We hire out concrete-laying plant to flooring contractors, who now level most of their slabs by hand. We want a battery-driven, remote-controlled, four-wheel laser screeding robot that strikes off and vibrates fresh concrete to the level given by a site laser.

1. Volume 200 machines a year, at a purchase price of no more than 15,000 euros each.
2. It finishes a strip 2.0 m wide in one pass, at 400 m² an hour, within 5 mm of the laser plane and with cross falls of up to 5 %.
3. Slabs are 50 to 200 mm thick, measured from the surface on which the wheels run. The wheels stand in the fresh concrete, and one may run 50 mm higher than its neighbour.
4. It pulls its strike-off edge through concrete with 2 kN, and isn't damaged if the edge meets a stone at that pull.
5. It travels at 0.35 m/s between bays, with its head at least 300 mm clear of the ground.
6. The supply is 48 V, as for our chargers. The motors are rated at 1,775 W in total. One charge lasts six hours at a mean draw of 700 W.
7. Mass is at most 370 kg. Cranes lift it to upper decks on four slings. It rides on a trailer bed of 3.0 x 2.2 m.
8. Our laser receivers clamp on round tubes of 35 mm.
9. It is hosed down after every shift, and lives in cement slurry.
10. A stop on the machine or the handset takes power off every drive. A machine without power can be got out of wet concrete before it sets.

---

**Pull, weight and wheels**

The 2 kN pull settles the running gear. The head hangs in front, so the front wheels carry more: I estimate 1,285 N on each front wheel and 715 N on each rear one. With only the front pair driven, friction of 0.6 gives 2 x 1,285 x 0.6 = 1.5 kN, which is too little. So all four wheels are driven.

Each has a 300 W servo of 1.43 N m and a 213:1 cycloidal reducer: 1.43 x 213 x 0.8 = 244 N m. At a radius of 360 mm that is 678 N a wheel. The front pair gives 1,356 N and the rear pair slips at 858 N, together 2.21 kN. On a 200 mm slab the drag lightens the rear wheels and leaves 2.0 kN; reducers of 187:1 would leave 1.8 kN there. The servo's rated 2,000 rpm gives only 0.35 m/s, with nothing in hand for the tyres' squash. So it is ordered to reach 2,200 rpm at half torque, which gives 0.39 m/s.

The battery could lie between the axles, under the electrics. That would take about 330 N off the rear axle and drop the pull on a 200 mm slab to 1.8 kN. It lies over the rear axle instead, and slides out through a hatch in the rear wall.

Tyres of 720 mm put the axles at 360 mm. The lowest fixed parts, the rear swing hangers, are then 252 mm up, and 216 mm with the suspension fully compressed. Over a 200 mm slab that leaves 16 mm, before the tyres' squash.

The four wheel drives are alike, which helps the price. Taper roller bearings in a separate housing carry the wheel, so the reducer sees only torque. The wheel's middle overhangs them: 1,285 x 89 / 65 puts about 1.8 kN on the outer bearing, which is light work. Housings and hubs are sand-cast ductile iron, 800 of each a year, turned where they fit. The shaft is 42CrMo4 with two keys at each end.

**A steady front, a soft rear**

Four sprung wheels would let the head nod. Four rigid ones would lift a wheel off the ground at a 50 mm ledge. I fix the front axle to the frame and hang each rear wheel on a swing arm. The damper's 40 mm stroke gives 40 x 425 / 259 = 66 mm at the wheel.

The rear wheels steer, so the head stays on the rigid axle. A 150 W servo with a 320:1 reducer gives 0.48 x 320 x 0.8 = 123 N m. A braked rear wheel resists turning with 715 x 0.6 x 0.083 = 36 N m, plus perhaps half as much in tyre scrub. For two wheels, through levers of 145 and 155 mm, that is about 100 N m at the servo's arm. The arm meets a welded post at 27 degrees.

The frame is 40 x 40 x 3 square tube in S355, sawn and welded. Panels and lids are laser-cut sheet, folded where they turn a corner. At 200 machines a year, press tools wouldn't earn their price.

**Holding an edge on a laser plane**

One central mast would need a slope sensor and a tilting head. Two masts 990 mm apart, each with its own receiver and actuator, set height and cross fall together. A 5 % fall needs 50 mm of difference between them. If both masts were fixed to the scraper, they would jam in their guides, whose play is at most 0.13 mm. So the left mast's foot turns on a pin, and the right one's pin turns in two bronze blocks that slide.

The masts carry the drag in bending. Fully lowered, the edge is 540 mm under the middle of the lower bush. An even share of 1 kN gives 540 N m, or 204 MPa in a solid 30 mm bar. If a stone catches the very end of the blade, the near mast takes 2 kN x (996 + 495) / 990 = 3.01 kN, and 614 MPa. Structural steel would yield. Heat-treated 42CrMo4, at about 750 MPa, holds. It is hard-chromed against the slurry.

A height actuator lifts about 330 N and overcomes friction in the bushes. With 1 kN on the edge, their reactions add up to 4.8 kN, and 0.12 of that is 580 N. The total of 910 N is within its 1,500 N. With an end caught it comes to 330 + 3.01 x 580 = 2,080 N, which only the 2,200 N peak covers.

The blade is 3 mm S355 with a 30 mm return fold and a rib at each end. I estimate 270 MPa when 2 kN meet one stone, still to be tested. When worn, it unscrews from its beam together with the two wings.

Behind it trails the vibrating plate, a hollow aluminium extrusion. Folded steel would need long welds that pull it out of flat. The plate uses 400 m of section a year, enough for a die. It floats on 150 mm parallel links, so its sole stays level as it rises, and rubber buffers keep the vibration out of the links. Two depth screws set its lowest place, from 65 mm under the blade's edge to 6 mm over it.

Two arms carry the head, and one actuator tilts them by about 25 degrees upward. The head weighs about 98 kg at half a metre, or 480 N m. Over a lever of 259 mm that is 1.9 kN against a rated 4 kN. The drag pushes the other way: on a 50 mm slab with 2 kN x 515 / 259 = 4.0 kN, less what the head's weight takes off. The screw locks itself, so the head can't sink.

**Slurry, leads and a dead machine**

Foam closes lids and hatch, sealant closes the floor and panels, and a bellows covers the sliding foot, which is packed with grease. Bought actuators and plugs come sealed; the receivers, reducers, steering servo and isolator are ordered so too.

The leads of the height actuators, the vibrator and the tilt sensor leave the front wall in a loop that takes up the lift, then run tied along one arm. The four motor plugs are coded differently. Wheel leads pass the floor in split glands, so a finished lead can be changed with its plug on. The head's sensors have their own data bus and current limit: a crushed lead ends automatic levelling, but the machine still drives out.

The stop button and the handset feed a two-channel safety relay, which opens two contactors in series. The brakes then close by spring. For towing, each wheel brake has a latching release and the reducers can be driven back. A 6 mm key or a cordless drill raises the head.

**Building and servicing it**

The frame is welded and coated first. Wheel drives, swing arms and steering follow, then the wired tray, walls, battery and hatch. Arms, crossbeam and lift go on next, then guides, masts, scraper and plate. Wheels, plugs and lids come last. The lifting eyes screw through the lids into tapped blocks, welded on pillars of frame tube, and hold the lids down.

**Check against the brief**

- Price: not costed, which has to be done before release. Like wheel drives, bought actuators, and tube and sheet without press tools serve it.
- Width: met; blade and wings strike off 2,000 mm, as much as the plate finishes. With beam and blade 75 mm shorter at each end, passes would have to overlap by 150 mm.
- 400 m² an hour: this needs 0.056 m/s of steady screeding at 2.0 m. To be tested.
- Within 5 mm: to be tested. At the full 2 kN I expect the masts to let the edge back by about 10 mm and down by 2 mm.
- Cross fall of 5 %: met; even on a 200 mm slab each mast can rise another 42 mm, and 25 mm is needed.
- Slabs of 50 to 200 mm: met for the edge, which reaches from 8 mm below wheel level to 242 mm above it. The body clears 216 mm at full compression, but the tyres' squash and heaped concrete take from the last 16 mm. To be tested on thick slabs.
- One wheel 50 mm higher: met, with 66 mm.
- Pull of 2 kN: 2.21 kN by calculation at friction 0.6 with the edge near the ground. With the edge 200 mm up, the drag takes 2,000 x 200 / 1,130 = 354 N off the rear wheels, which leaves 1,356 + 0.6 x (1,430 - 354) = 2.0 kN at rated torque. That has nothing in hand, and leaves out the wheels' own drag in the concrete. So it is to be tested, with that drag measured before the reducers' ratio is settled, and it holds only if the lighter machine keeps its load on the rear wheels. At friction 0.42 the pull falls to about 1.7 kN, so it is missed on slippery ground. A machine of 370 kg can't reach 2 kN there: may it take shallower cuts?
- Stone at full pull: to be tested, on masts, blade and height actuators first.
- Travel: met, at 0.39 m/s with the servos at 2,200 rpm. The raised head's lowest point, a wing, is 370 mm up.
- Motors: met; 4 x 300 + 2 x 150 + 2 x 100 + 75 = 1,775 W.
- Six hours: 48 V x 90 Ah / 700 W = 6.2 h. That empties the battery and leaves only 3 % in hand, so it is to be tested. Ageing will take more than that: a larger battery has to be chosen, and its extra mass saved elsewhere.
- Mass: missed. My sum comes to about 408 kg. About 38 kg must come off. The head's steel beams come first, which also helps the rear wheels grip, but they weigh only about 22 kg; panels and frame must give the rest, and how has to be worked out.
- Slings: met by calculation, from one hook and at up to 45 degrees from upright; a proof lift is still to be done. If two opposite slings take everything, a front eye carries about 250 kg, and at 45 degrees its sling pulls with 250 x 1.41 = 350 kg. Plain M12 eyes bear only 240 kg at that slant, and only along the ring; slings from one hook pull mostly across it, and could drop the machine. The swivelling eyes turn into the pull and bear 500 kg at any slant. A front pillar bends with 2.45 kN x 121 mm = 300 N m, or about 90 MPa in its S355 tube; the taller rear ones carry less and bend about as much.
- Trailer: met, at 2.6 x 2.0 m with the head raised.
- Receiver tubes: met, 35 mm.
- Hosing and cement slurry: to be tested, the latter first on wipers, hub seals and the plate's aluminium sole.
- Stop and recovery: both provided, to be tested.

The model that follows doesn't have the larger battery or the lighter beams, panels and frame yet. The mass holds up its release first; the pull on slippery ground does too.

design.py (build123d, millimetres) builds the pieces and their assembly, and ends with product, the parts list, where each made piece names the folder of its shop programs. Its other words: bodies: what moves as one, the first standing still; joins: how the copies of a body hold; joints: a tree, each at 0 in the pose drawn; stops: copies that meet at the end of a range; loops: pins that close a linkage; couples: gears, screws, belts and cables; rolls: how it runs on the floor; springs: their two ends; cables: drawn only; order: each copy with the way it comes from, and how far; show: about six seconds of the product at work; along: threaded on before the wire is fixed; bends: pressed aside as the other moves; yearly: how many are made in a year; spec: the ratings, loads, sizes and flows of such a product; drives: what moves each axis; tools: tool points with their payload; tolerances: datums, sizes and fits that matter, by piece. Part 1 of 5:

FILE: design.py
"""Four-wheel laser screeding robot. x runs across, y along the travel with the head toward -y; the origin lies under the front axle."""
import math

from build123d import *


# ---------------------------------------------------------------- sizes
# Running gear
TYRE_D, TYRE_W, TREAD_DEPTH, TREAD_BARS = 720, 160, 14, 22
AXLE_Z, WHEELBASE, TRACK = TYRE_D / 2, 1130, 990
RIM_SEAT, RIM_FLANGE, RIM_W, RIM_WELL, RIM_T = 354, 390, 127, 320, 2.5  # 14 x 5 inch rim
DISC_T, STUD_CIRCLE, HUB_PILOT = 4, 110, 58  # wheel face 4 x 110
CARRIER_X, CARRIER_T, KNUCKLE_T, KNUCKLE_HALF = 400, 12, 25, 75  # the drives' flanges lie at CARRIER_X
# Wheel drive, measured outward from its flange
FLANGE_D, FLANGE_T, BARREL_D, BARREL_L, DRIVE_CIRCLE, PILOT_D = 135, 12, 84, 90, 120, 76
INNER_BEARING = dict(bore=35, od=72, total=18.25, cone=17, cup=15, roller=8.7, count=17)  # 30207
OUTER_BEARING = dict(bore=30, od=62, total=17.25, cone=16, cup=14, roller=7.5, count=16)  # 30206
INNER_SEAT, OUTER_SEAT, SEAL_W, SEAL_D = 15, 62, 7, 40  # shoulders for the two cups; seal 40 x 62 x 7
CONE_FACE, SEAL_SLEEVE_L, CAGE_ROOM_D = OUTER_SEAT + OUTER_BEARING["total"], 12, 63  # the 30207 asks for a housing shoulder of 62 to 65
HUB_START, HUB_FACE, HUB_END, HUB_D, HUB_T, HUB_NECK = CONE_FACE + SEAL_SLEEVE_L, 120, 142, 140, 12, 60
SHAFT_D, SHAFT_START, SHAFT_END, SHAFT_THREAD = 30, -56, 178, 20
KEY_W, KEY_H, KEY_L, KEY_SUNK, KEY_AT = 8, 7, 45, 4, (-31.5, 115)  # DIN 6885 A, two opposite keys at each end: 98 MPa at the rated torque
HUB_WASHER = (21, 40, 8)  # DIN 7349; set with sealant, it closes the hub's keyways
REDUCER_D, REDUCER_END, REDUCER_FLANGE, WHEEL_RATIO = 105, -72, 10, 213
SERVO_D, SERVO_L, SERVO_CIRCLE, BRAKE_L, ENCODER_L = 100, 45, 88, 20, 13
SERVO_SHAFT, SERVO_KEY, SERVO_KEY_SUNK, SERVO_KEYWAY_TO = 14, (12, 5, 5), 3, 9.3  # DIN 6885 A 5 x 5 x 12: 25 MPa at a wheel servo's peak torque
SERVO_PILOT, STEERING_PILOT, SPIGOT_L = 70, 50, 3  # the servos' h7 spigots centre them in the reducers' H7 recesses
SERVO_KEY_AT, STEERING_KEY_AT = REDUCER_END + 8, -18
# Suspension and steering
KINGPIN_X, JAW_T, JAW_GAP = CARRIER_X + KNUCKLE_T / 2, 12, 2.5  # the gap holds a bush's flange and the shims
LOWER_JAW_Z, UPPER_JAW_Z = AXLE_Z - KNUCKLE_HALF - JAW_GAP - JAW_T, AXLE_Z + KNUCKLE_HALF + JAW_GAP
SWING_X, SWING_Z, SWING_BAR, SWING_HALF, SWING_POST_X = 70, LOWER_JAW_Z + JAW_T / 2, 30, 103, 220
DAMPER_LOW, DAMPER_TOP, DAMPER_TRAVEL, DAMPER_FORK, DAMPER_LUG_T = (280, 476), (205, 722), 20, 13, 6
DAMPER_L, SPRING_FROM, SPRING_L = math.dist(DAMPER_LOW, DAMPER_TOP), 60, 160
DAMPER_SLEEVE = (10.1, 15, 2 * DAMPER_FORK)  # the bolts clamp these between the lugs, and the eyes turn on them
PITMAN_Y, PITMAN_L, PITMAN_HALF, PITMAN_Z, LEVER_T, PITMAN_CIRCLE, PITMAN_R = 830, 145, 30, 316, 10, 42, (36, 16)
BALL_X, BALL_Y, BALL_DROP, SOCKET_L, TIE_ENGAGED = 357, PITMAN_Y + PITMAN_L, 20, 45, 18
TIE_L = BALL_X - PITMAN_HALF - 2 * (SOCKET_L - TIE_ENGAGED)
STEERING_PLATE_T, STEERING_RATIO, STEERING_BODY = 8, 320, [(12, -30), (30, -12), (30, 12), (12, 30)]
PIVOT_D, PIVOT_L, PIVOT_BORE, PIVOT_SOCKET, PIVOT_THREAD = 16, 28, 8.5, 12, 12.5  # kingpins and swing pins stand in bored sockets; an M8 screw keeps each in
PIVOT_WASHER, PIVOT_SHIM = (8.4, 24, 2), (PIVOT_D, 22, 1.4)  # shims of 0.2 to 2.8 take up the weldment's scatter, and leave 0.1 of play a side
STEER, STOP_POST_D, STOP_POST_ALONG = 27, 25, 85  # the pitman arm meets a post at each lock, one degree past the controller's limit
# Frame of square tube
TUBE, TUBE_WALL, TUBE_R, VENT, VENT_AT = 40, 3, 5, 5, -60
FRONT, MIDDLE, TAIL, REAR = -125, 600, 975, 1520  # faces of the frame along y
HALF, WAIST_HALF, TAIL_HALF, RAIL_X = 315, 170, 225, 125
SILL, TOP, FLOOR_T = 425, 822, 2  # underside of the main rails, top of the frame
FLOOR_Z, TOP_MID, POST_SCREWS = SILL + TUBE, TOP - TUBE / 2, (470, 636)
SIDE_SCREWS, WAIST_SCREWS, TAIL_SCREWS, END_SCREW_IN = (-60, 237.5, 535), (800, 940), (1050, 1445), 25
# Body
SKIN, SKIN_R, PANEL_LOW, PANEL_TOP, SKIRT_LOW, SKIRT_FROM = 1.5, 2, SILL + 1, TOP + 10, 345, 570
LID_GAP, LID_Z, TAIL_LID_Z, TAIL_KNEE_Z = 1, 904, 975, 890
LID_OUT = 2 * SKIN + LID_GAP  # the lids' outside beyond the frame
LID_SEAM, STEP_FROM, STEP_TO, SLOPE_FROM = MIDDLE - 2 + HALF - TAIL_HALF, 885, 960, 1435
FRONT_EYE, TAIL_EYE, AERIAL_AT = (277, FRONT + TUBE / 2), (110, 1212), (133, 1342)
EYE_BLOCK_H = 20  # tapped M12, on top of each eye's pillar
WELL_TO, WELL_HOLE, GUTTER_W, GUTTER_H = WHEELBASE + 60, 20, 30, 9  # wells behind the dampers, gutter under the lids' seam
LID_SCREWS = ((277, MIDDLE - TUBE / 2), (WAIST_HALF - TUBE / 2, 780))
SOCKET_AT = {"left height": (-190, 752), "vibrator": (-162, 697), "right height": (-135, 752), "lift": (-80, 752),  # 55 apart: room for fingers
             "left receiver": (-245, 752), "tilt": (-107, 697), "right receiver": (225, 752)}
CODING = {"left height": 0, "vibrator": 80, "right height": 170, "lift": 240}  # M23 motor plugs, each with its key at another angle; the sensors have M12 plugs
MOTOR_PLUG_L, SENSOR_PLUG_L = 70, 52
STOP_AT, ISOLATOR_AT, CHARGE_AT = (-120, 752), (0, 752), (120, 752)  # on the rear wall
HATCH_WAY, HATCH_OUTLINE, HATCH_T, HATCH_FOAM, HATCH_GAP = (181, 466, 713, 2), (196, 440, 731, 6), 2, 3, 2  # half width, bottom, top and corner of the battery's way out and of its hatch
HATCH_SCREWS = [(x, z) for x in (-172, -60, 60, 172) for z in (450, 722)]
FAN_AT, OUTLET_AT, FAN_PITCH, AIR_HOLE, HOOD = (0, 300), (0, 590), 105, 114, (136, 34)  # air enters by a filter under the floor and leaves by one on the hatch
HOOD_FLANGE, HOOD_T, HOOD_PITCH, FAN_WAY, MAT_TOP = 170, 3, 152, 124, 12  # four screws from outside free the hood, its mat, and the grille with the fan on it
HOOD_FOAM, HOOD_GROOVE = (142, 4, 1.5), 1  # size, width and height of the foam seal in a grille's foot; depth of its groove
TAPE, SEAM_FOAM, BEAD = (1.5, 8), (20, 10), 1.4  # foam in the lids' skirts and under their seam; sealant round the floor
LAP, LAP_TO = 15, TAIL_HALF - 10  # the wells lap rail and tail panel; each side panel folds out behind its tail panel, onto the post
PANEL_HOLE, BLOCK_HOLE = 9, 16  # 1.5 of float under the panel screws' flanges, 3 behind the pillow blocks
DRAINS, DRAIN_HOLE = [(0, FRONT + 60), (0, REAR - 24)], 16  # one-way valves at both ends of the floor
SEAL_WASHER_T = 1  # bonded seals under the eyes and lid screws: their steel rings take the load
# Arms and crossbeam
BLOCK_H, BLOCK_X, BLOCK_BOLTS, BLOCK_FOOT, ARM_SHAFT = 36.5, 240, 105, 15, 25  # pillow blocks UCP205
ARM_Y, ARM_Z, ARM_X, ARM_TAIL, BEAM, PAD_T = FRONT - SKIN - BLOCK_H, 565, 190, 22, 50, 10
BEAM_Y, BEAM_HALF, BEAM_WALL, ARM_BOLTS = -575, 545, 4, (40, 78)  # a blade end caught at tyre slip loads the crossbeam to 237 MPa
LIFT_TOP, LIFT_LOW, LIFT_FORK, LIFT_LUG_T, LIFT_IN, LIFT_OUT = (-172, 850), (-625, 625), 13, 8, 120, 30
LIFT_L = math.dist(LIFT_TOP, LIFT_LOW)
LIFT_PIN, HEIGHT_PIN, WRAP = 12, 10, 2  # ground pins in wrapped bushes, which are WRAP larger outside
TILT_X, TILT_SIZE = 303, (84, 40, 28)
# Masts
MAST_X, MAST_Y, MAST_D, MAST_LOW, MAST_TOP = 495, -640, 30, 297, 1195
MAST_PLATED, CHROME, GUIDE_BORE = MAST_D - 0.03, 0.015, MAST_D + 0.04  # 30 f7 over the chrome, in bushes that close to 29.99 to 30.085
MAST_GROUND = MAST_PLATED - 2 * CHROME
GUIDE_SIZE, GUIDE_BOLTS, GUIDE_TUBE_D, GUIDE_TUBE_WALL, GUIDE_SEAT, GUIDE_SOCKET = (100, 60, 98), (72, 74), 50, 5, 48, 50
BUSH_D, BUSH_L, BUSH_STOP_D, WIPER_D, WIPER_L = 34, 20, 32, 40, 5  # wrapped bushes against shoulders, and wipers
COLLAR_D, COLLAR_Z, COLLAR_L, COLLAR_SOCKET = 62, 788, 42, 14
CLAMP_Z, CLAMP_SIZE, CLAMP_BOLTS, PINCH_Y, CLAMP_BORE = 1058, (50, 70, 44), (32, 26), 28, MAST_D
DOWEL_D, DOWEL_L, DOWEL_X = 8, 20, 17  # two dowels pass the actuator's moment from the hanger to the clamp
DOWEL_TIGHT, DOWEL_SLIP = DOWEL_D - 0.02, DOWEL_D + 0.02  # reamed through hanger and clamp together, then opened in the hanger; the two stay a pair
STAFF_D, STAFF_WALL, STAFF_TOP, STAFF_BOLT_Z = 35, 2.3, 1715, 1150
HEIGHT_X, HEIGHT_LOW, HEIGHT_TOP, HEIGHT_DOWN, HEIGHT_UP, HANGER_T = 595, 592, 1210, 220, 30, 8
HEIGHT_Y = MAST_Y - GUIDE_SIZE[1] / 2 - HANGER_T / 2
RECEIVER_Z, RECEIVER_SIZE, RECEIVER_BASE, RECEIVER_Y, KNOB_Z = 1630, (104, 58, 215), 25, -49, 50
# Scraper
SCRAPER_HALF, SCRAPER_Y, SCRAPER_Z, SCRAPER_SIZE = 997, MAST_Y + 32, 332, (40, 100)  # SCRAPER_Y: its front face
BLADE_Y, BLADE_T, BLADE_LOW, BLADE_KNEE, BLADE_LIP = SCRAPER_Y + SCRAPER_SIZE[0], 3, 212, 390, 32
BLADE_HEEL, BLADE_R, BLADE_RIB_X = 30, 2 * BLADE_T, SCRAPER_HALF - 12  # a return fold behind the edge and a rib at each end: 270 MPa when 2 kN meet one stone
BLADE_ROWS, BLADE_SCREWS, WING_SCREW_X = (305, 365), (-650, -135, 135, 650), SCRAPER_HALF - 27
WING_L, WING_LOW, WING_TOP = 112, BLADE_LOW + 4, 420  # the blade, not a wing, meets a form at grade
SLEEVE_D = 14  # keeps the beam from being crushed by the bracket screws
FOOT_PIN_Z, FOOT_PIN, FOOT_PIN_L = 315, 16, 60
SHOE_SIZE, SHOE_POCKET, SHOE_BOLTS, SHOE_BUSH_L, COVER_T = (114, 2 * (SCRAPER_Y - MAST_Y), 50), (82, MAST_D + 0.4, 11), (98, 32), 15, 3
SHOE_SHIFT, SHOE_SLOT, SLIDE_BLOCK = 16, (78, 24, 7), (30, 16, 23.94)  # one mast's pin turns in two blocks that slide, for cross slope
SHOE_LID_T, SHOE_LID_SCREWS, BOOT_T = 2, (72, 53), 1.5  # a sole and a boot close the slide, which is packed with grease
BOOT_FOLDS = [(0, 0, 98, 38), (4, 0, 98, 38), (7.5, -1, 110, 43), (11, -5, 74, 37), (14.5, -8, 88, 42), (18, -12, 48, 37)]  # height, middle, length and width
# Vibrating plate and its links
LINK_X, LINK_L, LINK_W, LINK_T, LINK_BLOCK_T = 400, 150, 28, 8, 20
LINK_Y, LINK_ZS, DROOP, FLOAT, STOP_ARM = -645, (350, 400), 30, 38, 40
LINK_RUN, LINK_DROP = LINK_L * math.cos(math.radians(DROOP)), LINK_L * math.sin(math.radians(DROOP))
# A heel on each foot rests on the rubber pad of a depth screw in its bracket, which sets the sole anywhere from 65 under the blade's edge to 6 over it, 1.5 a turn.
# A pad bears 100 N of weight and 50 N of vibration, so the heel never leaves it.
DEPTH_Y, DEPTH_TOP, DEPTH_LEAN = -724, 354, 17  # the pad's top; the screw leans along the foot's path, and its tail lies behind the plate's
DEPTH_PAD, DEPTH_HEAD, DEPTH_L = (20, 12), 5, 100
HEEL_OUT, HEEL_H, NOSE_OUT, NOSE_H = 16, 10, 15, 22
DEPTH_STOP, NOSE_UNDER = Pos(0, DEPTH_Y, DEPTH_TOP) * Rot(DEPTH_LEAN, 0, 0), DEPTH_PAD[1] + DEPTH_HEAD + 2
LINK_WASHER = (8.4, 16, 1.6)  # 300 HV: it keeps a screw's shoulder out of the aluminium
PLATE_L, PLATE_Y, PLATE_Z, PLATE_W, PLATE_BOX, PLATE_H, PLATE_LIP, PLATE_WALL, PLATE_RIB = 2000, -905, 147, 180, 58, 82, 23, 4, 8
CAP_T, RIB_SCREW_Z = 3, 70
WEB_YS, WEB_T, CELL_VENTS, VENT_RIVET = (60, 120), 3, (20, 90, 160), 4.8  # each cell has a vent for welding, under the vibrator base; a sealed rivet closes it
BRIDGE_T, BRIDGE_W, BRIDGE_SCREWS, RIB_CHAMFER = 4, 76, (-24, 24), 3
BRIDGE_TOP, RIB_SHIM = PLATE_H + BRIDGE_T, 2  # the channels sit on the ribs; a shim of 0.5 to 3.5, picked to suit, fills the gap at the rear leg
CLINCH_HOLE = 8.7  # for M6 clinch nuts
BASE_W, BASE_SCREWS, VIBRATOR_FEET, VIBRATOR_H = 216, (-84, -42, 0, 42, 84), (60, 106), 45
BUFFER_YS, BUFFER_H = (-872, -797), 20
CATCH_Y, CATCH_HOLE = sum(BUFFER_YS) / 2, 14  # a loose screw catches the plate if the buffers tear
VIBRATOR_AT = (0, PLATE_Y + PLATE_W / 2, PLATE_Z + BRIDGE_TOP + VIBRATOR_H)
# Battery and electrics
BATTERY, BATTERY_Y, SKID_H, STRAP_YS, STRAP_X = (280, 480, 235), 1215, 3, (1035, 1420), 160  # over the rear axle, against the weight of the head
CHOCK, CHOCK_L, BATTERY_PLAY, CHOCK_SCREW_X = 16, 200, 1.5, 70  # square bars hold the battery fore and aft; the rear one unscrews
CHOCK_OUT = (BATTERY[1] + CHOCK) / 2 + BATTERY_PLAY
FOAM_T, FOAM_SQUEEZE = 4, 1.2  # under the straps
TRAY_Z, TRAY_T, TRAY_HALF, TRAY_FROM, TRAY_TO, TRAY_SCREW_YS = 735, 3, 268, -55, 535, (20, 455)
BOARD, BOARD_AT, BOARD_HOLES, STANDOFF_L = (120, 90, 1.6), (150, 150), (110, 80), 12
BOARD_PORTS = {"left receiver": (-36, -37), "tilt": (-12, -37), "drives": (12, -37), "right receiver": (36, -37),  # sockets on the controller
               "supply": (-38, 37), "safety": (-14, 37), "fan": (10, 37), "radio": (33, 37)}
MODULES = {  # width, length and height; places on the tray
    "Wheel drive": ((76, 130, 36), [(90, 330), (-90, 330), (190, 330), (-190, 330)]),
    "Axis drive": ((56, 96, 30), [(-200, 40), (-130, 40), (-60, 40), (10, 40), (80, 40)]),
    "Bus block": ((170, 40, 28), [(-80, 170)]),
    "Converter": ((70, 110, 34), [(0, 330)]),
    "Contactor": ((60, 56, 56), [(-80, 470), (-5, 470)]),
    "Safety relay": ((46, 96, 48), [(70, 470)]),
    "Fuse": ((34, 70, 34), [(-170, 470)]),
    "Radio": ((60, 80, 24), [(150, 470)]),
    "Gyroscope": ((46, 48, 24), [(180, 30)]),
}
WHEEL_LEAD, GLAND_THREAD, GROMMET_HOLE, GROMMET_BORE = 12, 32, 38, 30  # the glands are split; their holes and the grommets pass a finished lead with its plug
FLOOR_GLANDS = [(s * x, y) for x, y in ((232, 222), (180, 1300)) for s in (1, -1)]
TRAY_GROMMETS = [*FLOOR_GLANDS[:2], (40, 228)]
# ISO metric threads: pitch, core hole and clearance hole
PITCH = {3: 0.5, 4: 0.7, 5: 0.8, 6: 1, 8: 1.25, 10: 1.5, 12: 1.75, 20: 2.5}
CORE = {4: 3.3, 5: 4.2, 6: 5, 8: 6.8, 10: 8.5, 12: 10.2}
CLEAR = {3: 3.2, 4: 4.5, 5: 5.5, 6: 6.6, 8: 9, 10: 11, 12: 13.5}
RIVET_NUTS = {5: (7, 9, 9.8), 6: (9, 11, 11.2)}  # hole, countersunk head, and length as set
LEAD_IN, PIN_PLAY, PIN_UNDER = 0.5, 0.03, 0.025  # chamfer of seats; a bush or eye lies this much over its size, and its ground f7 pin this much under

# ---------------------------------------------------------------- modelling aids
X, Y, Z = Vector(1, 0, 0), Vector(0, 1, 0), Vector(0, 0, 1)
UP, DOWN, CUT = (Align.CENTER, Align.CENTER, Align.MIN), (Align.CENTER, Align.CENTER, Align.MAX), Mode.SUBTRACT
SIDES = {"right": 1, "left": -1}
BOTH = (1, -1)


def at(origin, z=Z, x=None):
    """The place whose z axis, and x axis if given, point these ways."""
    return Plane(origin, x_dir=x if x is not None else X if abs(z.X) < 0.9 else Y, z_dir=z).location


def ring_of(diameter, count, start=0):
    return [(diameter / 2 * math.cos(a := math.radians(start + 360 * k / count)), diameter / 2 * math.sin(a)) for k in range(count)]


def corners_of(width, height):
    return [(u * width / 2, v * height / 2) for u in BOTH for v in BOTH]


def mirrored(half):
    """An outline that is symmetric about the y axis, from its right half."""
    return [*half, *((-c[0], *c[1:]) for c in reversed(half))]


def rounded(corners):
    """A face through corners (x, y), or (x, y, radius) where one is rounded."""
    with BuildSketch() as face:
        Polygon(*[c[:2] for c in corners], align=None)
        for x, y, radius in (c for c in corners if len(c) > 2):
            fillet(face.vertices().sort_by_distance((x, y, 0))[0], radius)
    return face.sketch


def belt(discs):
    """The face inside a belt laid anticlockwise round discs (x, y, radius); radius 0 is a sharp corner."""
    runs = []
    for (x0, y0, r0), (x1, y1, r1) in zip(discs, discs[1:] + discs[:1]):
        out = math.atan2(y1 - y0, x1 - x0) - math.acos((r0 - r1) / math.hypot(x1 - x0, y1 - y0))
        runs.append((Vector(x0 + r0 * math.cos(out), y0 + r0 * math.sin(out)), Vector(x1 + r1 * math.cos(out), y1 + r1 * math.sin(out))))
    with BuildSketch() as face:
        with BuildLine():
            for (start, end), (onward, _) in zip(runs, runs[1:] + runs[:1]):
                Line(start, end)
                if (onward - end).length > 1e-6:
                    TangentArc(end, onward, tangent=end - start)
        make_face()
    return face.sketch


def strip(points, thickness, radius):
    """The section of a bent sheet that lies to the left of these points; radius is the inside one."""
    spots = [Vector(*p) for p in points]
    ways = [(b - a).normalized() for a, b in zip(spots, spots[1:])]
    near, far = [], []
    for spot, before, after in zip(spots, ways[:1] + ways, ways + ways[-1:]):
        other = spot + Z.cross(before + after) * (thickness / (1 + before.dot(after)))
        turn = before.cross(after).Z
        radii = ((), ()) if abs(turn) < 1e-9 else ((radius + thickness,), (radius,))[:: 1 if turn > 0 else -1]
        near.append((spot.X, spot.Y, *radii[0]))
        far.append((other.X, other.Y, *radii[1]))
    return rounded(near + far[::-1])


def prism(face, length, plane=Plane.XY):
    """Extrudes a face from a plane into the piece in work."""
    extrude(plane * face, amount=length, dir=plane.z_dir)


def turned(profile):
    """Revolves corners (r, z) about z into the piece in work."""
    revolve(Plane.XZ * rounded(profile), Axis.Z)


def disc(diameter, low, high, mode=Mode.ADD):
    with Locations((0, 0, low)):
        Cylinder(diameter / 2, high - low, align=UP, mode=mode)


def hexagon(flats, low, high, mode=Mode.ADD):
    extrude(Plane.XY.offset(low) * rounded(ring_of(flats / math.cos(math.pi / 6), 6)), amount=high - low, dir=Z, mode=mode)


def holes(diameter, depth, places):
    """Holes that go down from places: Locations, or (x, y) on a plate of this thickness."""
    with Locations(*[p if isinstance(p, Location) else (*p, depth) for p in places]):
        Cylinder(diameter / 2, depth, align=DOWN, mode=CUT)


def blind_threads(size, depth, places):
    holes(size, depth, places)
    holes(CORE[size], depth + 3 * PITCH[size], places)


def lead_ins(diameter, places, size=LEAD_IN):
    """Chamfers the mouths of holes that go down from places."""
    with Locations(*places):
        Cone(diameter / 2, diameter / 2 + size, size, align=DOWN, mode=CUT)


def turned_ring(outside, bore):
    """Revolves a ring into the piece in work; outside and bore are each the corners from its lower end, and those from its upper end."""
    turned(outside[0] + outside[1][::-1] + bore[1] + bore[0][::-1])


def box_tube(length, width=TUBE, height=TUBE, wall=TUBE_WALL):
    """Rectangular tube along z, about its middle, into the piece in work."""
    with BuildSketch() as section:
        RectangleRounded(width, height, wall + TUBE_R - TUBE_WALL)
        RectangleRounded(width - 2 * wall, height - 2 * wall, TUBE_R - TUBE_WALL, mode=CUT)
    extrude(section.sketch, amount=length / 2, both=True)


def vent(along=0):
    """Lets the air out of a tube while its ends are welded shut."""
    holes(VENT, TUBE_WALL + 1, [at((TUBE / 2, 0, along), X)])


def rivet_seats(thread, places, wall=TUBE_WALL):
    """Countersunk holes for blind rivet nuts, through one wall of a tube."""
    hole, head, _ = RIVET_NUTS[thread]
    with Locations(*places):
        CounterSinkHole(hole / 2, head / 2, wall + 1, 90)


def wall_seats(thread, way, stations, size=TUBE, wall=TUBE_WALL):
    rivet_seats(thread, [at(way * (size / 2) + Z * z, way) for z in stations], wall)


# ---------------------------------------------------------------- frame
SIDE_RAIL_Y, WAIST_RAIL_Y, TAIL_RAIL_Y, POST_Z = (FRONT + MIDDLE) / 2, (MIDDLE + TAIL) / 2, (TAIL + REAR) / 2, (SILL + TOP - TUBE) / 2
AXLE_BEAM_Y, PAD_SIZE = -FRONT - TUBE / 2, (60, 225, 12)


def make_main_rail():
    with BuildPart() as rail:
        box_tube(REAR - FRONT)
    return rail.part


def make_axle_beam():
    with BuildPart() as beam:
        box_tube(2 * CARRIER_X)
        vent()
    return beam.part


def make_cross_beam():
    with BuildPart() as beam:
        box_tube(2 * HALF)
        wall_seats(6, X, [s * (HALF - END_SCREW_IN) for s in BOTH])
    return beam.part


def make_tail_beam():
    with BuildPart() as beam:
        box_tube(2 * TAIL_HALF)
        wall_seats(6, X, [s * (TAIL_HALF - END_SCREW_IN) for s in BOTH])
    return beam.part


def make_post():
    with BuildPart() as post:
        box_tube(TOP - TUBE - SILL)
        vent(VENT_AT)
        for way in (X, Y):
            wall_seats(6, way, [z - POST_Z for z in POST_SCREWS])
    return post.part


def make_side_rail():
    with BuildPart() as rail:
        box_tube(MIDDLE - FRONT - 2 * TUBE)
        vent(VENT_AT)
        wall_seats(6, X, [y - SIDE_RAIL_Y for y in SIDE_SCREWS])
        wall_seats(6, Y, [y - SIDE_RAIL_Y for y in TRAY_SCREW_YS])
    return rail.part


def make_waist_rail():
    with BuildPart() as rail:
        box_tube(TAIL - MIDDLE)
        vent(VENT_AT)
        wall_seats(6, X, [y - WAIST_RAIL_Y for y in WAIST_SCREWS])
    return rail.part


def make_tail_rail():
    with BuildPart() as rail:
        box_tube(REAR - TAIL - 2 * TUBE)
        vent(VENT_AT)
        wall_seats(6, X, [y - TAIL_RAIL_Y for y in TAIL_SCREWS])
    return rail.part


def make_eye_beam():
    with BuildPart() as beam:
        box_tube(2 * (TAIL_HALF - TUBE))
        vent()
    return beam.part


def make_carrier():
    with BuildPart() as carrier:
        prism(rounded(mirrored([(45, -KNUCKLE_HALF, 10), (-FRONT + 5, 15, 10), (-FRONT + 5, KNUCKLE_HALF, 6)])), CARRIER_T)
        holes(BARREL_D, CARRIER_T, [(0, 0)])
        lead_ins(BARREL_D, [at((0, 0, 0), -Z)], 1)
        holes(8, CARRIER_T, ring_of(DRIVE_CIRCLE, 6))
    return carrier.part


def make_swing_hanger():
    with BuildPart() as hanger:
        low, edge = SWING_Z - SILL, RAIL_X + TUBE / 2
        prism(rounded(mirrored([(SWING_X + 18, low - 24, 20), (edge, -TUBE, 10), (edge, 0)])), JAW_T)
        with BuildSketch():
            add(rounded(mirrored([(SWING_X - 28, low + 22, 10), (edge - 48, -TUBE, 10)])))
        extrude(amount=JAW_T, mode=CUT)
        holes(18, JAW_T, [(s * SWING_X, low) for s in BOTH])
    return hanger.part


def make_pivot_pad():
    with BuildPart() as pad:
        width, height, thickness = PAD_SIZE
        prism(rounded([(0, 0), (width, 0), (width, height, 10), (0, height)]), thickness)
        holes(10, thickness, [(HALF - TUBE - BLOCK_X, ARM_Z - SILL + s * BLOCK_BOLTS / 2) for s in BOTH])
    return pad.part


def make_steering_plate():
    with BuildPart() as plate:
        with BuildSketch():
            RectangleRounded(2 * RAIL_X + TUBE / 2, 150, 8)
        extrude(amount=STEERING_PLATE_T)
        holes(BARREL_D + 0.5, STEERING_PLATE_T, [(0, 0)])
        holes(8, STEERING_PLATE_T, ring_of(DRIVE_CIRCLE, 4, 45))
    return plate.part


def make_upper_lift_lug():
    with BuildPart() as lug:
        root = (FRONT - LIFT_TOP[0], TOP - TUBE + TUBE_R - LIFT_TOP[1], TOP - TUBE_R - LIFT_TOP[1])
        prism(belt([(0, 0, 16), (root[0] - 22, root[1], 0), (root[0], root[1], 0), (root[0], root[2], 0)]), LIFT_LUG_T)
        with BuildSketch():  # room for the lid's skirt
            add(rounded([(root[0], root[2]), (root[0], 20), (root[0] - 9, 20), (root[0] - 9, root[2], 4)]))
        extrude(amount=LIFT_LUG_T, mode=CUT)
        holes(LIFT_PIN + WRAP, LIFT_LUG_T, [(0, 0)])
    return lug.part


def damper_lug(reach, foot):
    with BuildPart() as lug:
        prism(belt([(0, 0, 14), (-foot, -reach, 0), (foot, -reach, 0)]), DAMPER_LUG_T)
        holes(10.2, DAMPER_LUG_T, [(0, 0)])
    return lug.part


def make_upper_damper_lug():
    return damper_lug(TOP - TUBE - DAMPER_TOP[1], TUBE / 2 - 2)


def pillar(diameter, length, thread, depth):
    with BuildPart() as post:
        disc(diameter, 0, length)
        blind_threads(thread, depth, [Pos(0, 0, length)])
    return post.part


def eye_pillar(lid_z):
    with BuildPart() as post:  # as wide as the beam under it, whose walls take the slanting pull
        box_tube(lid_z - SKIN - EYE_BLOCK_H - TOP)
    return post.part


def make_front_eye_pillar():
    return eye_pillar(LID_Z)


def make_tail_eye_pillar():
    return eye_pillar(TAIL_LID_Z)


def make_eye_block():
    with BuildPart() as block:  # its thread lets the air out while the pillar is welded shut
        with BuildSketch():
            RectangleRounded(TUBE, TUBE, TUBE_R)
        extrude(amount=EYE_BLOCK_H)
        holes(12, EYE_BLOCK_H, [(0, 0)])
    return block.part


def make_lid_pillar():
    return pillar(16, LID_Z - SKIN - TOP, 6, 14)


def floor_outline():
    wide, between, narrow, tail, pad = HALF - 1, HALF - TUBE - 1, WAIST_HALF - 1, TAIL_HALF - 1, HALF - TUBE - PAD_SIZE[0] - 1
    front = [(pad, FRONT + 1), (pad, FRONT + PAD_SIZE[2] + 1), (between, FRONT + PAD_SIZE[2] + 1), (between, FRONT + TUBE + 1), (wide, FRONT + TUBE + 1),
             (wide, MIDDLE - TUBE - 1), (between, MIDDLE - TUBE - 1), (between, MIDDLE + 1), (wide - 1, MIDDLE + 1, 2), (narrow, MIDDLE + wide - narrow)]
    rear = [(narrow, TAIL + 1, SKIN + SKIN_R + 1), (tail - TUBE, TAIL + 1), (tail - TUBE, WELL_TO), (tail, WELL_TO), (tail, REAR - TUBE - 1), (tail - TUBE, REAR - TUBE - 1), (tail - TUBE, REAR - 1)]
    return rounded(mirrored(front + rear))


def servo_outline():
    return rounded([(x, y + PITMAN_Y) for x, y in mirrored(STEERING_BODY)])


def air_screws(centre, pitch=HOOD_PITCH):
    return [(centre[0] + u, centre[1] + v) for u, v in corners_of(pitch, pitch)]


FLOOR_NUTS = [(s * STRAP_X, y) for y in STRAP_YS for s in BOTH] + [(s * CHOCK_SCREW_X, BATTERY_Y + CHOCK_OUT) for s in BOTH]


def make_floor():
    with BuildPart() as floor:
        prism(floor_outline(), FLOOR_T)
        with BuildSketch():  # close round the steering servo
            add(servo_outline())
            offset(amount=2)
        extrude(amount=FLOOR_T, mode=CUT)
        with BuildSketch():  # the fan drops out through here
            with Locations(FAN_AT):
                RectangleRounded(FAN_WAY, FAN_WAY, 6)
        extrude(amount=FLOOR_T, mode=CUT)
        holes(GLAND_THREAD + 0.2, FLOOR_T, FLOOR_GLANDS)
        holes(CLINCH_HOLE, FLOOR_T, FLOOR_NUTS + air_screws(FAN_AT))
        holes(DRAIN_HOLE, FLOOR_T, DRAINS)
    return floor.part


def bead(outline, width, posts=()):
    """Sealant in the gap round an outline, as thick as the floor; it runs on into the round corners of these posts."""
    with BuildSketch() as gap:
        add(outline)
        offset(amount=width)
        for post in posts:
            with Locations(post):
                Rectangle(TUBE, TUBE)
                RectangleRounded(TUBE, TUBE, TUBE_R, mode=CUT)
        add(outline, mode=CUT)
    with BuildPart() as seal:
        extrude(gap.faces().sort_by(SortBy.AREA)[-1], amount=FLOOR_T, dir=Z)
    return seal.part


def make_drain_valve():
    with BuildPart() as valve:  # its lips open to water from above, and close under the hose
        r = DRAIN_HOLE / 2
        turned([(0, 0.8), (r + 1, 0.8), (r + 2.5, 0.3), (r + 2.5, 0), (r, 0), (r, -FLOOR_T), (r + 1, -FLOOR_T), (r - 1, -FLOOR_T - 3), (r - 1, -22), (0, -22)])
        for s in BOTH:
            extrude(Plane.XZ * rounded([(s * r, -6), (s * r, -22), (s * 1.2, -22)]), amount=r, both=True, mode=CUT)
        revolve(Plane.XZ * rounded([(0, 0.8), (r - 2.5, 0.8), (r - 2.5, -8), (0, -21)]), Axis.Z, mode=CUT)
        Box(0.2, 10, 22, align=DOWN, mode=CUT)
    return valve.part


WELL_H = TOP - TUBE - FLOOR_Z - FLOOR_T


def make_right_damper_well():
    wall, rail, bend = TAIL_HALF - TUBE, TOP - TUBE, WELL_TO - SKIN_R - 2
    with BuildPart() as well:  # keeps the tyre's spray out of the body: seal-welded to post, floor and rail, and the tail panel is bedded on its flange
        prism(strip([(wall, TAIL + 10), (wall, WELL_TO), (TAIL_HALF, WELL_TO), (TAIL_HALF, WELL_TO + SKIN + SKIN_R + LAP)], SKIN, SKIN_R), WELL_H, Plane.XY.offset(FLOOR_Z + FLOOR_T))
        upstand = [(TAIL + 10, rail - LAP), (TAIL + 10, rail), (TAIL + TUBE, rail, TUBE_R), (TAIL + TUBE, rail + LAP, 2), (bend, rail + LAP, 2), (bend, rail - LAP)]
        prism(rounded(upstand), SKIN, Plane.YZ.offset(wall - SKIN))
        holes(WELL_HOLE, SKIN, [at((DAMPER_TOP[0], WELL_TO + SKIN, DAMPER_TOP[1]), Y)])  # for the damper's bolt and its driver
    return well.part


def make_right_well_seal():
    wall, well = TAIL_HALF - TUBE, make_right_damper_well()
    with BuildPart() as seal:  # fills the rail's round corners over the well's rear wall
        plan = [(wall - 4, WELL_TO - 8), (TAIL_HALF, WELL_TO - 8), (TAIL_HALF, WELL_TO + 8), (wall, WELL_TO + 8), (wall, WELL_TO + 2), (wall - 4, WELL_TO + 2)]
        prism(rounded(plan), 8, Plane.XY.offset(TOP - TUBE - 4))
        with BuildSketch(Plane.XZ.offset(-WELL_TO)):
            with Locations((TAIL_HALF - TUBE / 2, TOP_MID)):
                RectangleRounded(TUBE, TUBE, TUBE_R)
        extrude(amount=10, both=True, mode=CUT)
        add(well, mode=CUT)
    return seal.part


def make_left_well_seal():
    return other_hand(make_right_well_seal())


def make_left_damper_well():
    return other_hand(make_right_damper_well())


def make_well_plug():
    with BuildPart() as plug:
        r = WELL_HOLE / 2
        turned([(0, 2), (r + 2.5, 2), (r + 2.5, 0), (r, 0), (r, -SKIN), (r + 1, -SKIN), (r - 0.5, -SKIN - 3), (r - 2, -SKIN - 3), (r - 2, 0), (0, 0)])
    return plug.part


# ---------------------------------------------------------------- panels and lids, in the frame's coordinates
def side_screws(s):
    spots = [(HALF, y, TOP_MID) for y in SIDE_SCREWS] + [(WAIST_HALF, y, TOP_MID) for y in WAIST_SCREWS] + [(HALF, y, z) for z in POST_SCREWS for y in (FRONT + TUBE / 2, MIDDLE - TUBE / 2)]
    return [at((s * (x + SKIN), y, z), X * s) for x, y, z in spots]


def tail_screws(s):
    return [at((s * (TAIL_HALF + SKIN), y, z), X * s) for y, z in [(y, TOP_MID) for y in TAIL_SCREWS] + [(y, z) for z in POST_SCREWS for y in (TAIL + TUBE / 2, REAR - TUBE / 2)]]


def end_screws(half):
    return [(s * x, z) for x, z in ((half - END_SCREW_IN, TOP_MID), *((half - TUBE / 2, z) for z in POST_SCREWS)) for s in BOTH]


BLOCK_SCREWS = [(s * BLOCK_X, ARM_Z + u * BLOCK_BOLTS / 2) for s in BOTH for u in BOTH]
NOTCH = LIFT_FORK + LIFT_LUG_T + 6  # half the front panel's notch for the lift actuator's lugs


def make_front_panel():
    with BuildPart() as panel:
        prism(rounded(mirrored([(HALF, PANEL_LOW), (HALF, PANEL_TOP), (NOTCH, PANEL_TOP), (NOTCH, TOP - TUBE, 3)])), SKIN)
        holes(PANEL_HOLE, SKIN, end_screws(HALF))
        holes(BLOCK_HOLE, SKIN, BLOCK_SCREWS)
        holes(25.2, SKIN, [SOCKET_AT[name] for name in CODING])
        holes(16.2, SKIN, [spot for name, spot in SOCKET_AT.items() if name not in CODING])
    return panel.part


def make_notch_seal():
    with BuildPart() as seal:  # fills the cross beam's round corner behind the notch
        with BuildSketch(Plane.YZ):
            with Locations((FRONT, TOP - TUBE - 3)):
                Rectangle(TUBE_R + 2, TUBE_R + 2, align=Align.MIN)
            with Locations((FRONT + TUBE / 2, TOP_MID)):
                RectangleRounded(TUBE, TUBE, TUBE_R, mode=CUT)
        extrude(amount=NOTCH + LAP, both=True)
    return seal.part


def make_notch_gasket():
    with BuildPart() as gasket:  # on the cross beam: it closes the notch's top, and the lid's tape meets it
        Box(2 * (NOTCH + LAP), *SEAM_FOAM, align=(Align.CENTER, Align.MIN, Align.MIN))
    return gasket.part


def make_rear_panel():
    with BuildPart() as panel:
        prism(rounded(mirrored([(TAIL_HALF, PANEL_LOW), (TAIL_HALF, PANEL_TOP)])), SKIN)
        holes(PANEL_HOLE, SKIN, end_screws(TAIL_HALF))
        holes(22.3, SKIN, [STOP_AT, ISOLATOR_AT, CHARGE_AT])
        holes(CLINCH_HOLE, SKIN, HATCH_SCREWS)
        extrude(rounded(hatch_corners(*HATCH_WAY)), amount=SKIN, dir=Z, mode=CUT)
    return panel.part


def hatch_corners(half, low, high, radius):
    return mirrored([(half, low, radius), (half, high, radius)])


def make_hatch():
    with BuildPart() as hatch:
        prism(rounded(hatch_corners(*HATCH_OUTLINE)), HATCH_T)
        holes(CLEAR[6], HATCH_T, HATCH_SCREWS)
        holes(AIR_HOLE, HATCH_T, [OUTLET_AT])
        holes(CLINCH_HOLE, HATCH_T, air_screws(OUTLET_AT))
    return hatch.part


def make_hatch_gasket():
    with BuildPart() as gasket:
        prism(rounded(hatch_corners(*HATCH_OUTLINE)), HATCH_FOAM)
        extrude(rounded(hatch_corners(*HATCH_WAY)), amount=HATCH_FOAM, dir=Z, mode=CUT)
        holes(CLEAR[6], HATCH_FOAM, HATCH_SCREWS)
    return gasket.part


def make_right_side_panel():
    with BuildPart() as panel:
        plan = [(LAP_TO, TAIL), (WAIST_HALF, TAIL), (WAIST_HALF, MIDDLE + 1 + HALF - WAIST_HALF), (HALF, MIDDLE + 1), (HALF, FRONT - SKIN)]
        prism(strip(plan, SKIN, SKIN_R), PANEL_TOP - SKIRT_LOW, Plane.XY.offset(SKIRT_LOW))
        with BuildSketch(Plane.YZ.offset(HALF)):  # open over the axle
            add(rounded([(FRONT - SKIN, SKIRT_LOW), (SKIRT_FROM, SKIRT_LOW), (SKIRT_FROM, PANEL_LOW, 8), (FRONT - SKIN, PANEL_LOW)]))
        extrude(amount=SKIN, mode=CUT)
        holes(PANEL_HOLE, SKIN, side_screws(1))
    return panel.part


def make_right_tail_panel():
    with BuildPart() as panel:
        prism(strip([(TAIL_HALF, REAR + SKIN), (TAIL_HALF, TAIL - SKIN), (WAIST_HALF + SKIN + SKIN_R, TAIL - SKIN)], SKIN, SKIN), PANEL_TOP - PANEL_LOW, Plane.XY.offset(PANEL_LOW))
        with BuildSketch(Plane.YZ.offset(TAIL_HALF)):
            with Locations((WHEELBASE, PANEL_LOW)):
                RectangleRounded(110, 100, 10)  # arch over the swing arm
                RectangleRounded(64, 2 * (DAMPER_TOP[1] + 18 - PANEL_LOW), 24)  # the damper leans through here, and the panel lifts off over it
        extrude(amount=SKIN, mode=CUT)
        holes(PANEL_HOLE, SKIN, tail_screws(1))
    return panel.part


def other_hand(piece):
    with BuildPart() as other:
        add(mirror(piece, Plane.YZ, mode=Mode.PRIVATE))
    return other.part


def make_left_side_panel():
    return other_hand(make_right_side_panel())


def make_left_tail_panel():
    return other_hand(make_right_tail_panel())


def make_soffit():
    with BuildPart() as soffit:  # closes the lid's overhang beside the waist
        inner, outer, slope = WAIST_HALF + SKIN, TAIL_HALF + SKIN, MIDDLE + 1 + HALF + SKIN * math.sqrt(2)
        prism(rounded([(inner, TAIL - 2 * SKIN, 0.5), (inner, slope - inner, 3), (outer, slope - outer, 2), (outer, TAIL - 2 * SKIN)]), SKIN)
    return soffit.part


def make_gutter():
    with BuildPart() as gutter:
        prism(strip(mirrored([(-GUTTER_W / 2, 0), (-GUTTER_W / 2, -GUTTER_H)]), SKIN, SKIN_R), 2 * TAIL_HALF, Plane.YZ.offset(-TAIL_HALF))
    return gutter.part


def make_front_lid():
    with BuildPart() as lid:
        bend, half, nose = SKIN + SKIN_R, HALF + LID_OUT, FRONT - LID_OUT
        top = mirrored([(half - bend, nose + bend), (half - bend, MIDDLE + 1.2), (TAIL_HALF + 3.7, LID_SEAM)])
        prism(rounded(top), SKIN, Plane.XY.offset(LID_Z - SKIN))
        skirt = strip([(bend, TOP), (bend, LID_Z), (-1, LID_Z)], SKIN, SKIN_R)
        for k, (lead, trail) in {0: (1.8, 0.6), 1: (0.6, 0), 3: (0, 0.6), 4: (0.6, 1.8), 5: (1.8, 1.8)}.items():  # skirts; their ends close the corners
            start, end = Vector(*top[k]), Vector(*top[(k + 1) % 6])
            along = (start - end).normalized()
            prism(skirt, (end - start).length - 2 * SKIN, Plane(end + along * SKIN, x_dir=Z.cross(along), z_dir=along))  # short of the corners, for relief
            leg = rounded([(SKIN_R, TOP), (bend, TOP), (bend, LID_Z - bend), (SKIN_R, LID_Z - bend)])
            prism(leg, (end - start).length + lead + trail, Plane(end - along * trail, x_dir=Z.cross(along), z_dir=along))
        holes(CLEAR[12], SKIN, [Pos(s * FRONT_EYE[0], FRONT_EYE[1], LID_Z) for s in BOTH])
        holes(CLEAR[6], SKIN, [Pos(s * LID_SCREWS[0][0], LID_SCREWS[0][1], LID_Z) for s in BOTH])
    return lid.part


TAIL_PROFILE = [(REAR + LID_OUT, TOP), (REAR + LID_OUT, TAIL_KNEE_Z), (SLOPE_FROM, TAIL_LID_Z), (STEP_TO, TAIL_LID_Z), (STEP_FROM, LID_Z), (LID_SEAM + 3, LID_Z)]
TAIL_LID_HALF = TAIL_HALF + LID_OUT - SKIN


def make_tail_lid():
    with BuildPart() as lid:
        prism(strip([*TAIL_PROFILE[:-1], (LID_SEAM + 0.5, LID_Z)], SKIN, SKIN_R), 2 * TAIL_LID_HALF, Plane.YZ.offset(-TAIL_LID_HALF))
        holes(CLEAR[12], SKIN, [Pos(s * x, y, TAIL_LID_Z) for x, y in (TAIL_EYE, AERIAL_AT) for s in BOTH])
        holes(CLEAR[6], SKIN, [Pos(s * LID_SCREWS[1][0], LID_SCREWS[1][1], LID_Z) for s in BOTH])
    return lid.part


def skirt_tape(half_plan):
    """Foam tape inside a lid's skirt; the top of the walls squeezes it by a third."""
    with BuildPart() as tape:
        prism(strip(half_plan + [(-x, y) for x, y in half_plan[::-1]], TAPE[0], 0.5), TAPE[1], Plane.XY.offset(PANEL_TOP - TAPE[1]))
    return tape.part


def make_front_lid_gasket():
    half, corner = HALF + LID_OUT - SKIN, MIDDLE + 2
    return skirt_tape([(LID_SEAM + 1 - corner - half, LID_SEAM + 1), (-half, corner), (-half, FRONT - LID_OUT + SKIN)])


def make_tail_lid_gasket():
    return skirt_tape([(TAIL_LID_HALF, LID_SEAM + 4), (TAIL_LID_HALF, REAR + LID_OUT - SKIN)])


def make_seam_gasket():
    with BuildPart() as gasket:  # fills the gutter, and both lids squeeze it by a quarter
        Box(2 * TAIL_HALF, *SEAM_FOAM, align=DOWN)
    return gasket.part


CHEEK_FROM, CHEEK_FOAM_H = TAIL_PROFILE[-1][0], LID_Z - SKIN - PANEL_TOP


def make_cheek_gasket():
    with BuildPart() as gasket:  # on a cheek's front edge; the front lid's skirt presses its lip
        inner, outer, lip, width = TAIL_LID_HALF, TAIL_LID_HALF + SKIN, 6, 8
        section = [(inner, width), (inner, 0), (outer, 0), (outer + lip, -lip), (outer + lip - 2, -lip - 2), (TAIL_HALF, 0), (TAIL_HALF, width)]
        extrude(rounded(section), amount=CHEEK_FOAM_H / 2, both=True)
    return gasket.part


def make_lid_cheek():
    with BuildPart() as cheek:
        first, *bends, last = TAIL_PROFILE
        prism(rounded([first, *((*corner, SKIN + SKIN_R) for corner in bends), last, (last[0], TOP)]), SKIN)
    return cheek.part


# ---------------------------------------------------------------- wheel drive, along its axle z
COLLAR_FACE = INNER_SEAT - INNER_BEARING["total"]

INNER_CUP_R, OUTER_CUP_R = ((size["od"] - 0.03) / 2 for size in (INNER_BEARING, OUTER_BEARING))  # N7 seats
HOUSING_OUTSIDE = [(FLANGE_D / 2 - 1, -FLANGE_T), (FLANGE_D / 2, 1 - FLANGE_T), (FLANGE_D / 2, -1), (FLANGE_D / 2 - 1, 0), (BARREL_D / 2 - 0.03, 0), (BARREL_D / 2 - 0.03, KNUCKLE_T),
                   (BARREL_D / 2 - 4, KNUCKLE_T + 12), (BARREL_D / 2 - 4, BARREL_L - 1), (BARREL_D / 2 - 5, BARREL_L)]
HOUSING_OUTER_BORE = [(OUTER_BEARING["od"] / 2 + 1, BARREL_L), (OUTER_CUP_R, BARREL_L - 1), (OUTER_CUP_R, OUTER_SEAT), (28, OUTER_SEAT)]
HOUSING_INNER_BORE = [(PILOT_D / 2 + 0.5, -FLANGE_T), (PILOT_D / 2, 0.5 - FLANGE_T), (PILOT_D / 2, 4 - FLANGE_T), (INNER_BEARING["od"] / 2 + 1, 4 - FLANGE_T),
                      (INNER_CUP_R, 5 - FLANGE_T), (INNER_CUP_R, INNER_SEAT), (CAGE_ROOM_D / 2, INNER_SEAT), (CAGE_ROOM_D / 2, OUTER_SEAT - 8), (28, OUTER_SEAT - 8)]
SHAFT_STUB = [(SHAFT_D / 2 - 1, SHAFT_START), (SHAFT_D / 2 - 0.01, SHAFT_START + 1), (SHAFT_D / 2 - 0.01, -8), (21.5, -8), (22, -7.5)]
SHAFT_NOSE = [(SHAFT_THREAD / 2 - 1.6, SHAFT_END), (SHAFT_THREAD / 2, SHAFT_END - 1.6), (SHAFT_THREAD / 2, HUB_END - 2), (SHAFT_D / 2 - 1, HUB_END - 2), (SHAFT_D / 2 - 0.01, HUB_END - 3),
              (SHAFT_D / 2 - 0.01, CONE_FACE + 1), (SHAFT_D / 2 + 0.01, CONE_FACE), (SHAFT_D / 2 + 0.01, 17),
              (INNER_BEARING["bore"] / 2 - 1, 17), (INNER_BEARING["bore"] / 2 + 0.01, 16), (INNER_BEARING["bore"] / 2 + 0.01, COLLAR_FACE), (22, COLLAR_FACE)]
SHAFT_RELIEF = (16.4, 5)  # DIN 76 run-out of the nut's thread
HUB_BACK = [(HUB_NECK / 2 - 1, HUB_START), (HUB_NECK / 2, HUB_START + 1), (HUB_NECK / 2, HUB_FACE - HUB_T), (HUB_D / 2 - 1, HUB_FACE - HUB_T), (HUB_D / 2, HUB_FACE - HUB_T + 1)]
HUB_FRONT = [(HUB_PILOT / 2 - 1.1, HUB_END), (HUB_PILOT / 2 - 0.1, HUB_END - 1), (HUB_PILOT / 2 - 0.1, HUB_FACE), (HUB_D / 2 - 1, HUB_FACE), (HUB_D / 2, HUB_FACE - 1)]
HUB_BORE = [(SHAFT_D / 2 + 0.5, HUB_START), (SHAFT_D / 2, HUB_START + 0.5), (SHAFT_D / 2, HUB_END)]
KEYWAY_TO = SHAFT_D / 2 + 3.3
# The hub nut, at 200 N m, clamps hub, seal sleeve, outer cone, spacer and inner cone against the shaft's collar. None of its force passes the rollers:
# the spacer is ground to suit each housing, and leaves the bearings 0.02 to 0.08 of end play.
SPACER_TOP = CONE_FACE - OUTER_BEARING["cone"]
SPACER_L = SPACER_TOP - COLLAR_FACE - INNER_BEARING["cone"]
SPACER_OUTSIDE = [(18.2, 0), (18.5, 0.3), (18.5, SPACER_L - 16), (21, SPACER_L - 10)], [(20.7, SPACER_L), (21, SPACER_L - 0.3)]
SPACER_BORE = [(SHAFT_D / 2 + 0.35, 0), (SHAFT_D / 2 + 0.05, 0.3)], [(17.9, SPACER_L), (17.6, SPACER_L - 0.3), (17.6, SPACER_L - 4.5), (SHAFT_D / 2 + 0.05, SPACER_L - 4.5)]
SEAL_SLEEVE_OUTSIDE = [(SEAL_D / 2 - 1, 0), (SEAL_D / 2, 2.5)], [(SEAL_D / 2 - 0.3, SEAL_SLEEVE_L), (SEAL_D / 2, SEAL_SLEEVE_L - 0.3)]
SEAL_SLEEVE_BORE = [(SHAFT_D / 2 + LEAD_IN, 0), (SHAFT_D / 2, LEAD_IN)], [(SHAFT_D / 2 + 0.3, SEAL_SLEEVE_L), (SHAFT_D / 2, SEAL_SLEEVE_L - 0.3)]


def hub_keyways(low, high):
    with Locations((0, 0, low)):
        Box(2 * KEYWAY_TO, KEY_W, high - low, align=UP, mode=CUT)


def make_bearing_spacer():
    with BuildPart() as spacer:
        turned_ring(SPACER_OUTSIDE, SPACER_BORE)
    return spacer.part


def make_seal_sleeve():
    with BuildPart() as sleeve:  # the seal's hard track; set on the shaft with sealant
        turned_ring(SEAL_SLEEVE_OUTSIDE, SEAL_SLEEVE_BORE)
    return sleeve.part


def make_bearing_housing():
    with BuildPart() as housing:
        turned(HOUSING_OUTSIDE + HOUSING_OUTER_BORE + HOUSING_INNER_BORE[::-1])
        holes(CLEAR[8], FLANGE_T, [Pos(x, y, 0) for x, y in ring_of(DRIVE_CIRCLE, 6)])
    return housing.part


def make_wheel_shaft():
    with BuildPart() as shaft:
        turned([(0, SHAFT_START), *SHAFT_STUB, *SHAFT_NOSE[::-1], (0, SHAFT_END)])
        disc(SHAFT_THREAD, HUB_END - 2, HUB_END - 2 + SHAFT_RELIEF[1], CUT)
        disc(SHAFT_RELIEF[0], HUB_END - 2, HUB_END - 2 + SHAFT_RELIEF[1])
        with BuildSketch(*[Plane(X * s * (SHAFT_D / 2 - KEY_SUNK), x_dir=Y * s, z_dir=X * s) for s in BOTH]):
            with Locations(*[(0, z) for z in KEY_AT]):
                SlotOverall(KEY_L, KEY_W, rotation=90)
        extrude(amount=KEY_H, mode=CUT)
    return shaft.part


def make_hub():
    with BuildPart() as hub:
        turned(HUB_BACK + HUB_FRONT[::-1] + HUB_BORE[::-1])
        hub_keyways(HUB_START, HUB_END)
        holes(12, HUB_T, [Pos(x, y, HUB_FACE) for x, y in ring_of(STUD_CIRCLE, 4, 45)])
    return hub.part


def raceway(size, z):
    """Radius of a taper bearing's cup raceway, and of its cone's, at the height z."""
    middle, rise = (size["bore"] + size["od"]) / 4, z - size["total"] / 2
    return middle + size["roller"] / 2 + 0.245 * rise, middle - size["roller"] / 2 + 0.18 * rise


def bearing_cup(size):
    with BuildPart() as cup:
        turned([(raceway(size, 0)[0] + 0.15, 0), (size["od"] / 2, 0, 1), (size["od"] / 2, size["cup"]), (raceway(size, size["cup"])[0] + 0.15, size["cup"])])
    return cup.part


def bearing_cone(size):
    with BuildPart() as cone:
        low, high = size["total"] - size["cone"], size["total"]
        turned([(size["bore"] / 2, low), (raceway(size, low)[1] + 0.5, low), (raceway(size, high - 3)[1] + 0.5, high - 3), (raceway(size, high)[1] + 1.5, high - 3),
                (raceway(size, high)[1] + 1.5, high), (size["bore"] / 2, high, 1)])
        for k in range(size["count"]):
            with Locations(Rot(0, 0, 360 * k / size["count"]) * Pos(sum(raceway(size, high / 2 - 0.5)) / 2, 0, high / 2 - 0.5) * Rot(0, 12, 0)):
                Cone(size["roller"] / 2 - 0.3, size["roller"] / 2, 0.6 * size["cone"])
    return cone.part


def make_hub_seal():
    with BuildPart() as seal:
        inner, outer = SEAL_D / 2, OUTER_BEARING["od"] / 2
        turned([(outer, 0.5), (outer, SEAL_W), (outer - 2.5, SEAL_W), (outer - 2.5, 2), (inner + 2.5, 2), (inner + 2.5, 6.5), (inner + 1.5, 6.5), (inner, 5.2), (inner, 4.8), (inner + 1.4, 2),
                (inner, 0.7), (inner, 0.3), (inner + 1.5, 0), (outer - 0.5, 0)])
    return seal.part


def make_key(length=KEY_L, width=KEY_W, height=KEY_H):
    with BuildPart() as key:
        with BuildSketch():
            SlotOverall(length, width)
        extrude(amount=height)
    return key.part


def servo_spigot(diameter, face, way):
    """The centring ring on a servo's flange, into the piece in work."""
    r, tip = diameter / 2 - 0.01, face + way * SPIGOT_L
    turned([(18, face), (r, face), (r, tip - way * LEAD_IN), (r - LEAD_IN, tip), (18, tip)])


def servo_recess(diameter, mouth):
    holes(diameter, SPIGOT_L + 0.5, [mouth])
    lead_ins(diameter, [mouth])


def servo_keyseat(z):
    with BuildSketch(Plane((SERVO_SHAFT / 2 - SERVO_KEY_SUNK, 0, z), x_dir=Z, z_dir=X)) as seat:
        SlotOverall(*SERVO_KEY[:2])
    extrude(seat.sketch, amount=SERVO_KEY[2], mode=CUT)
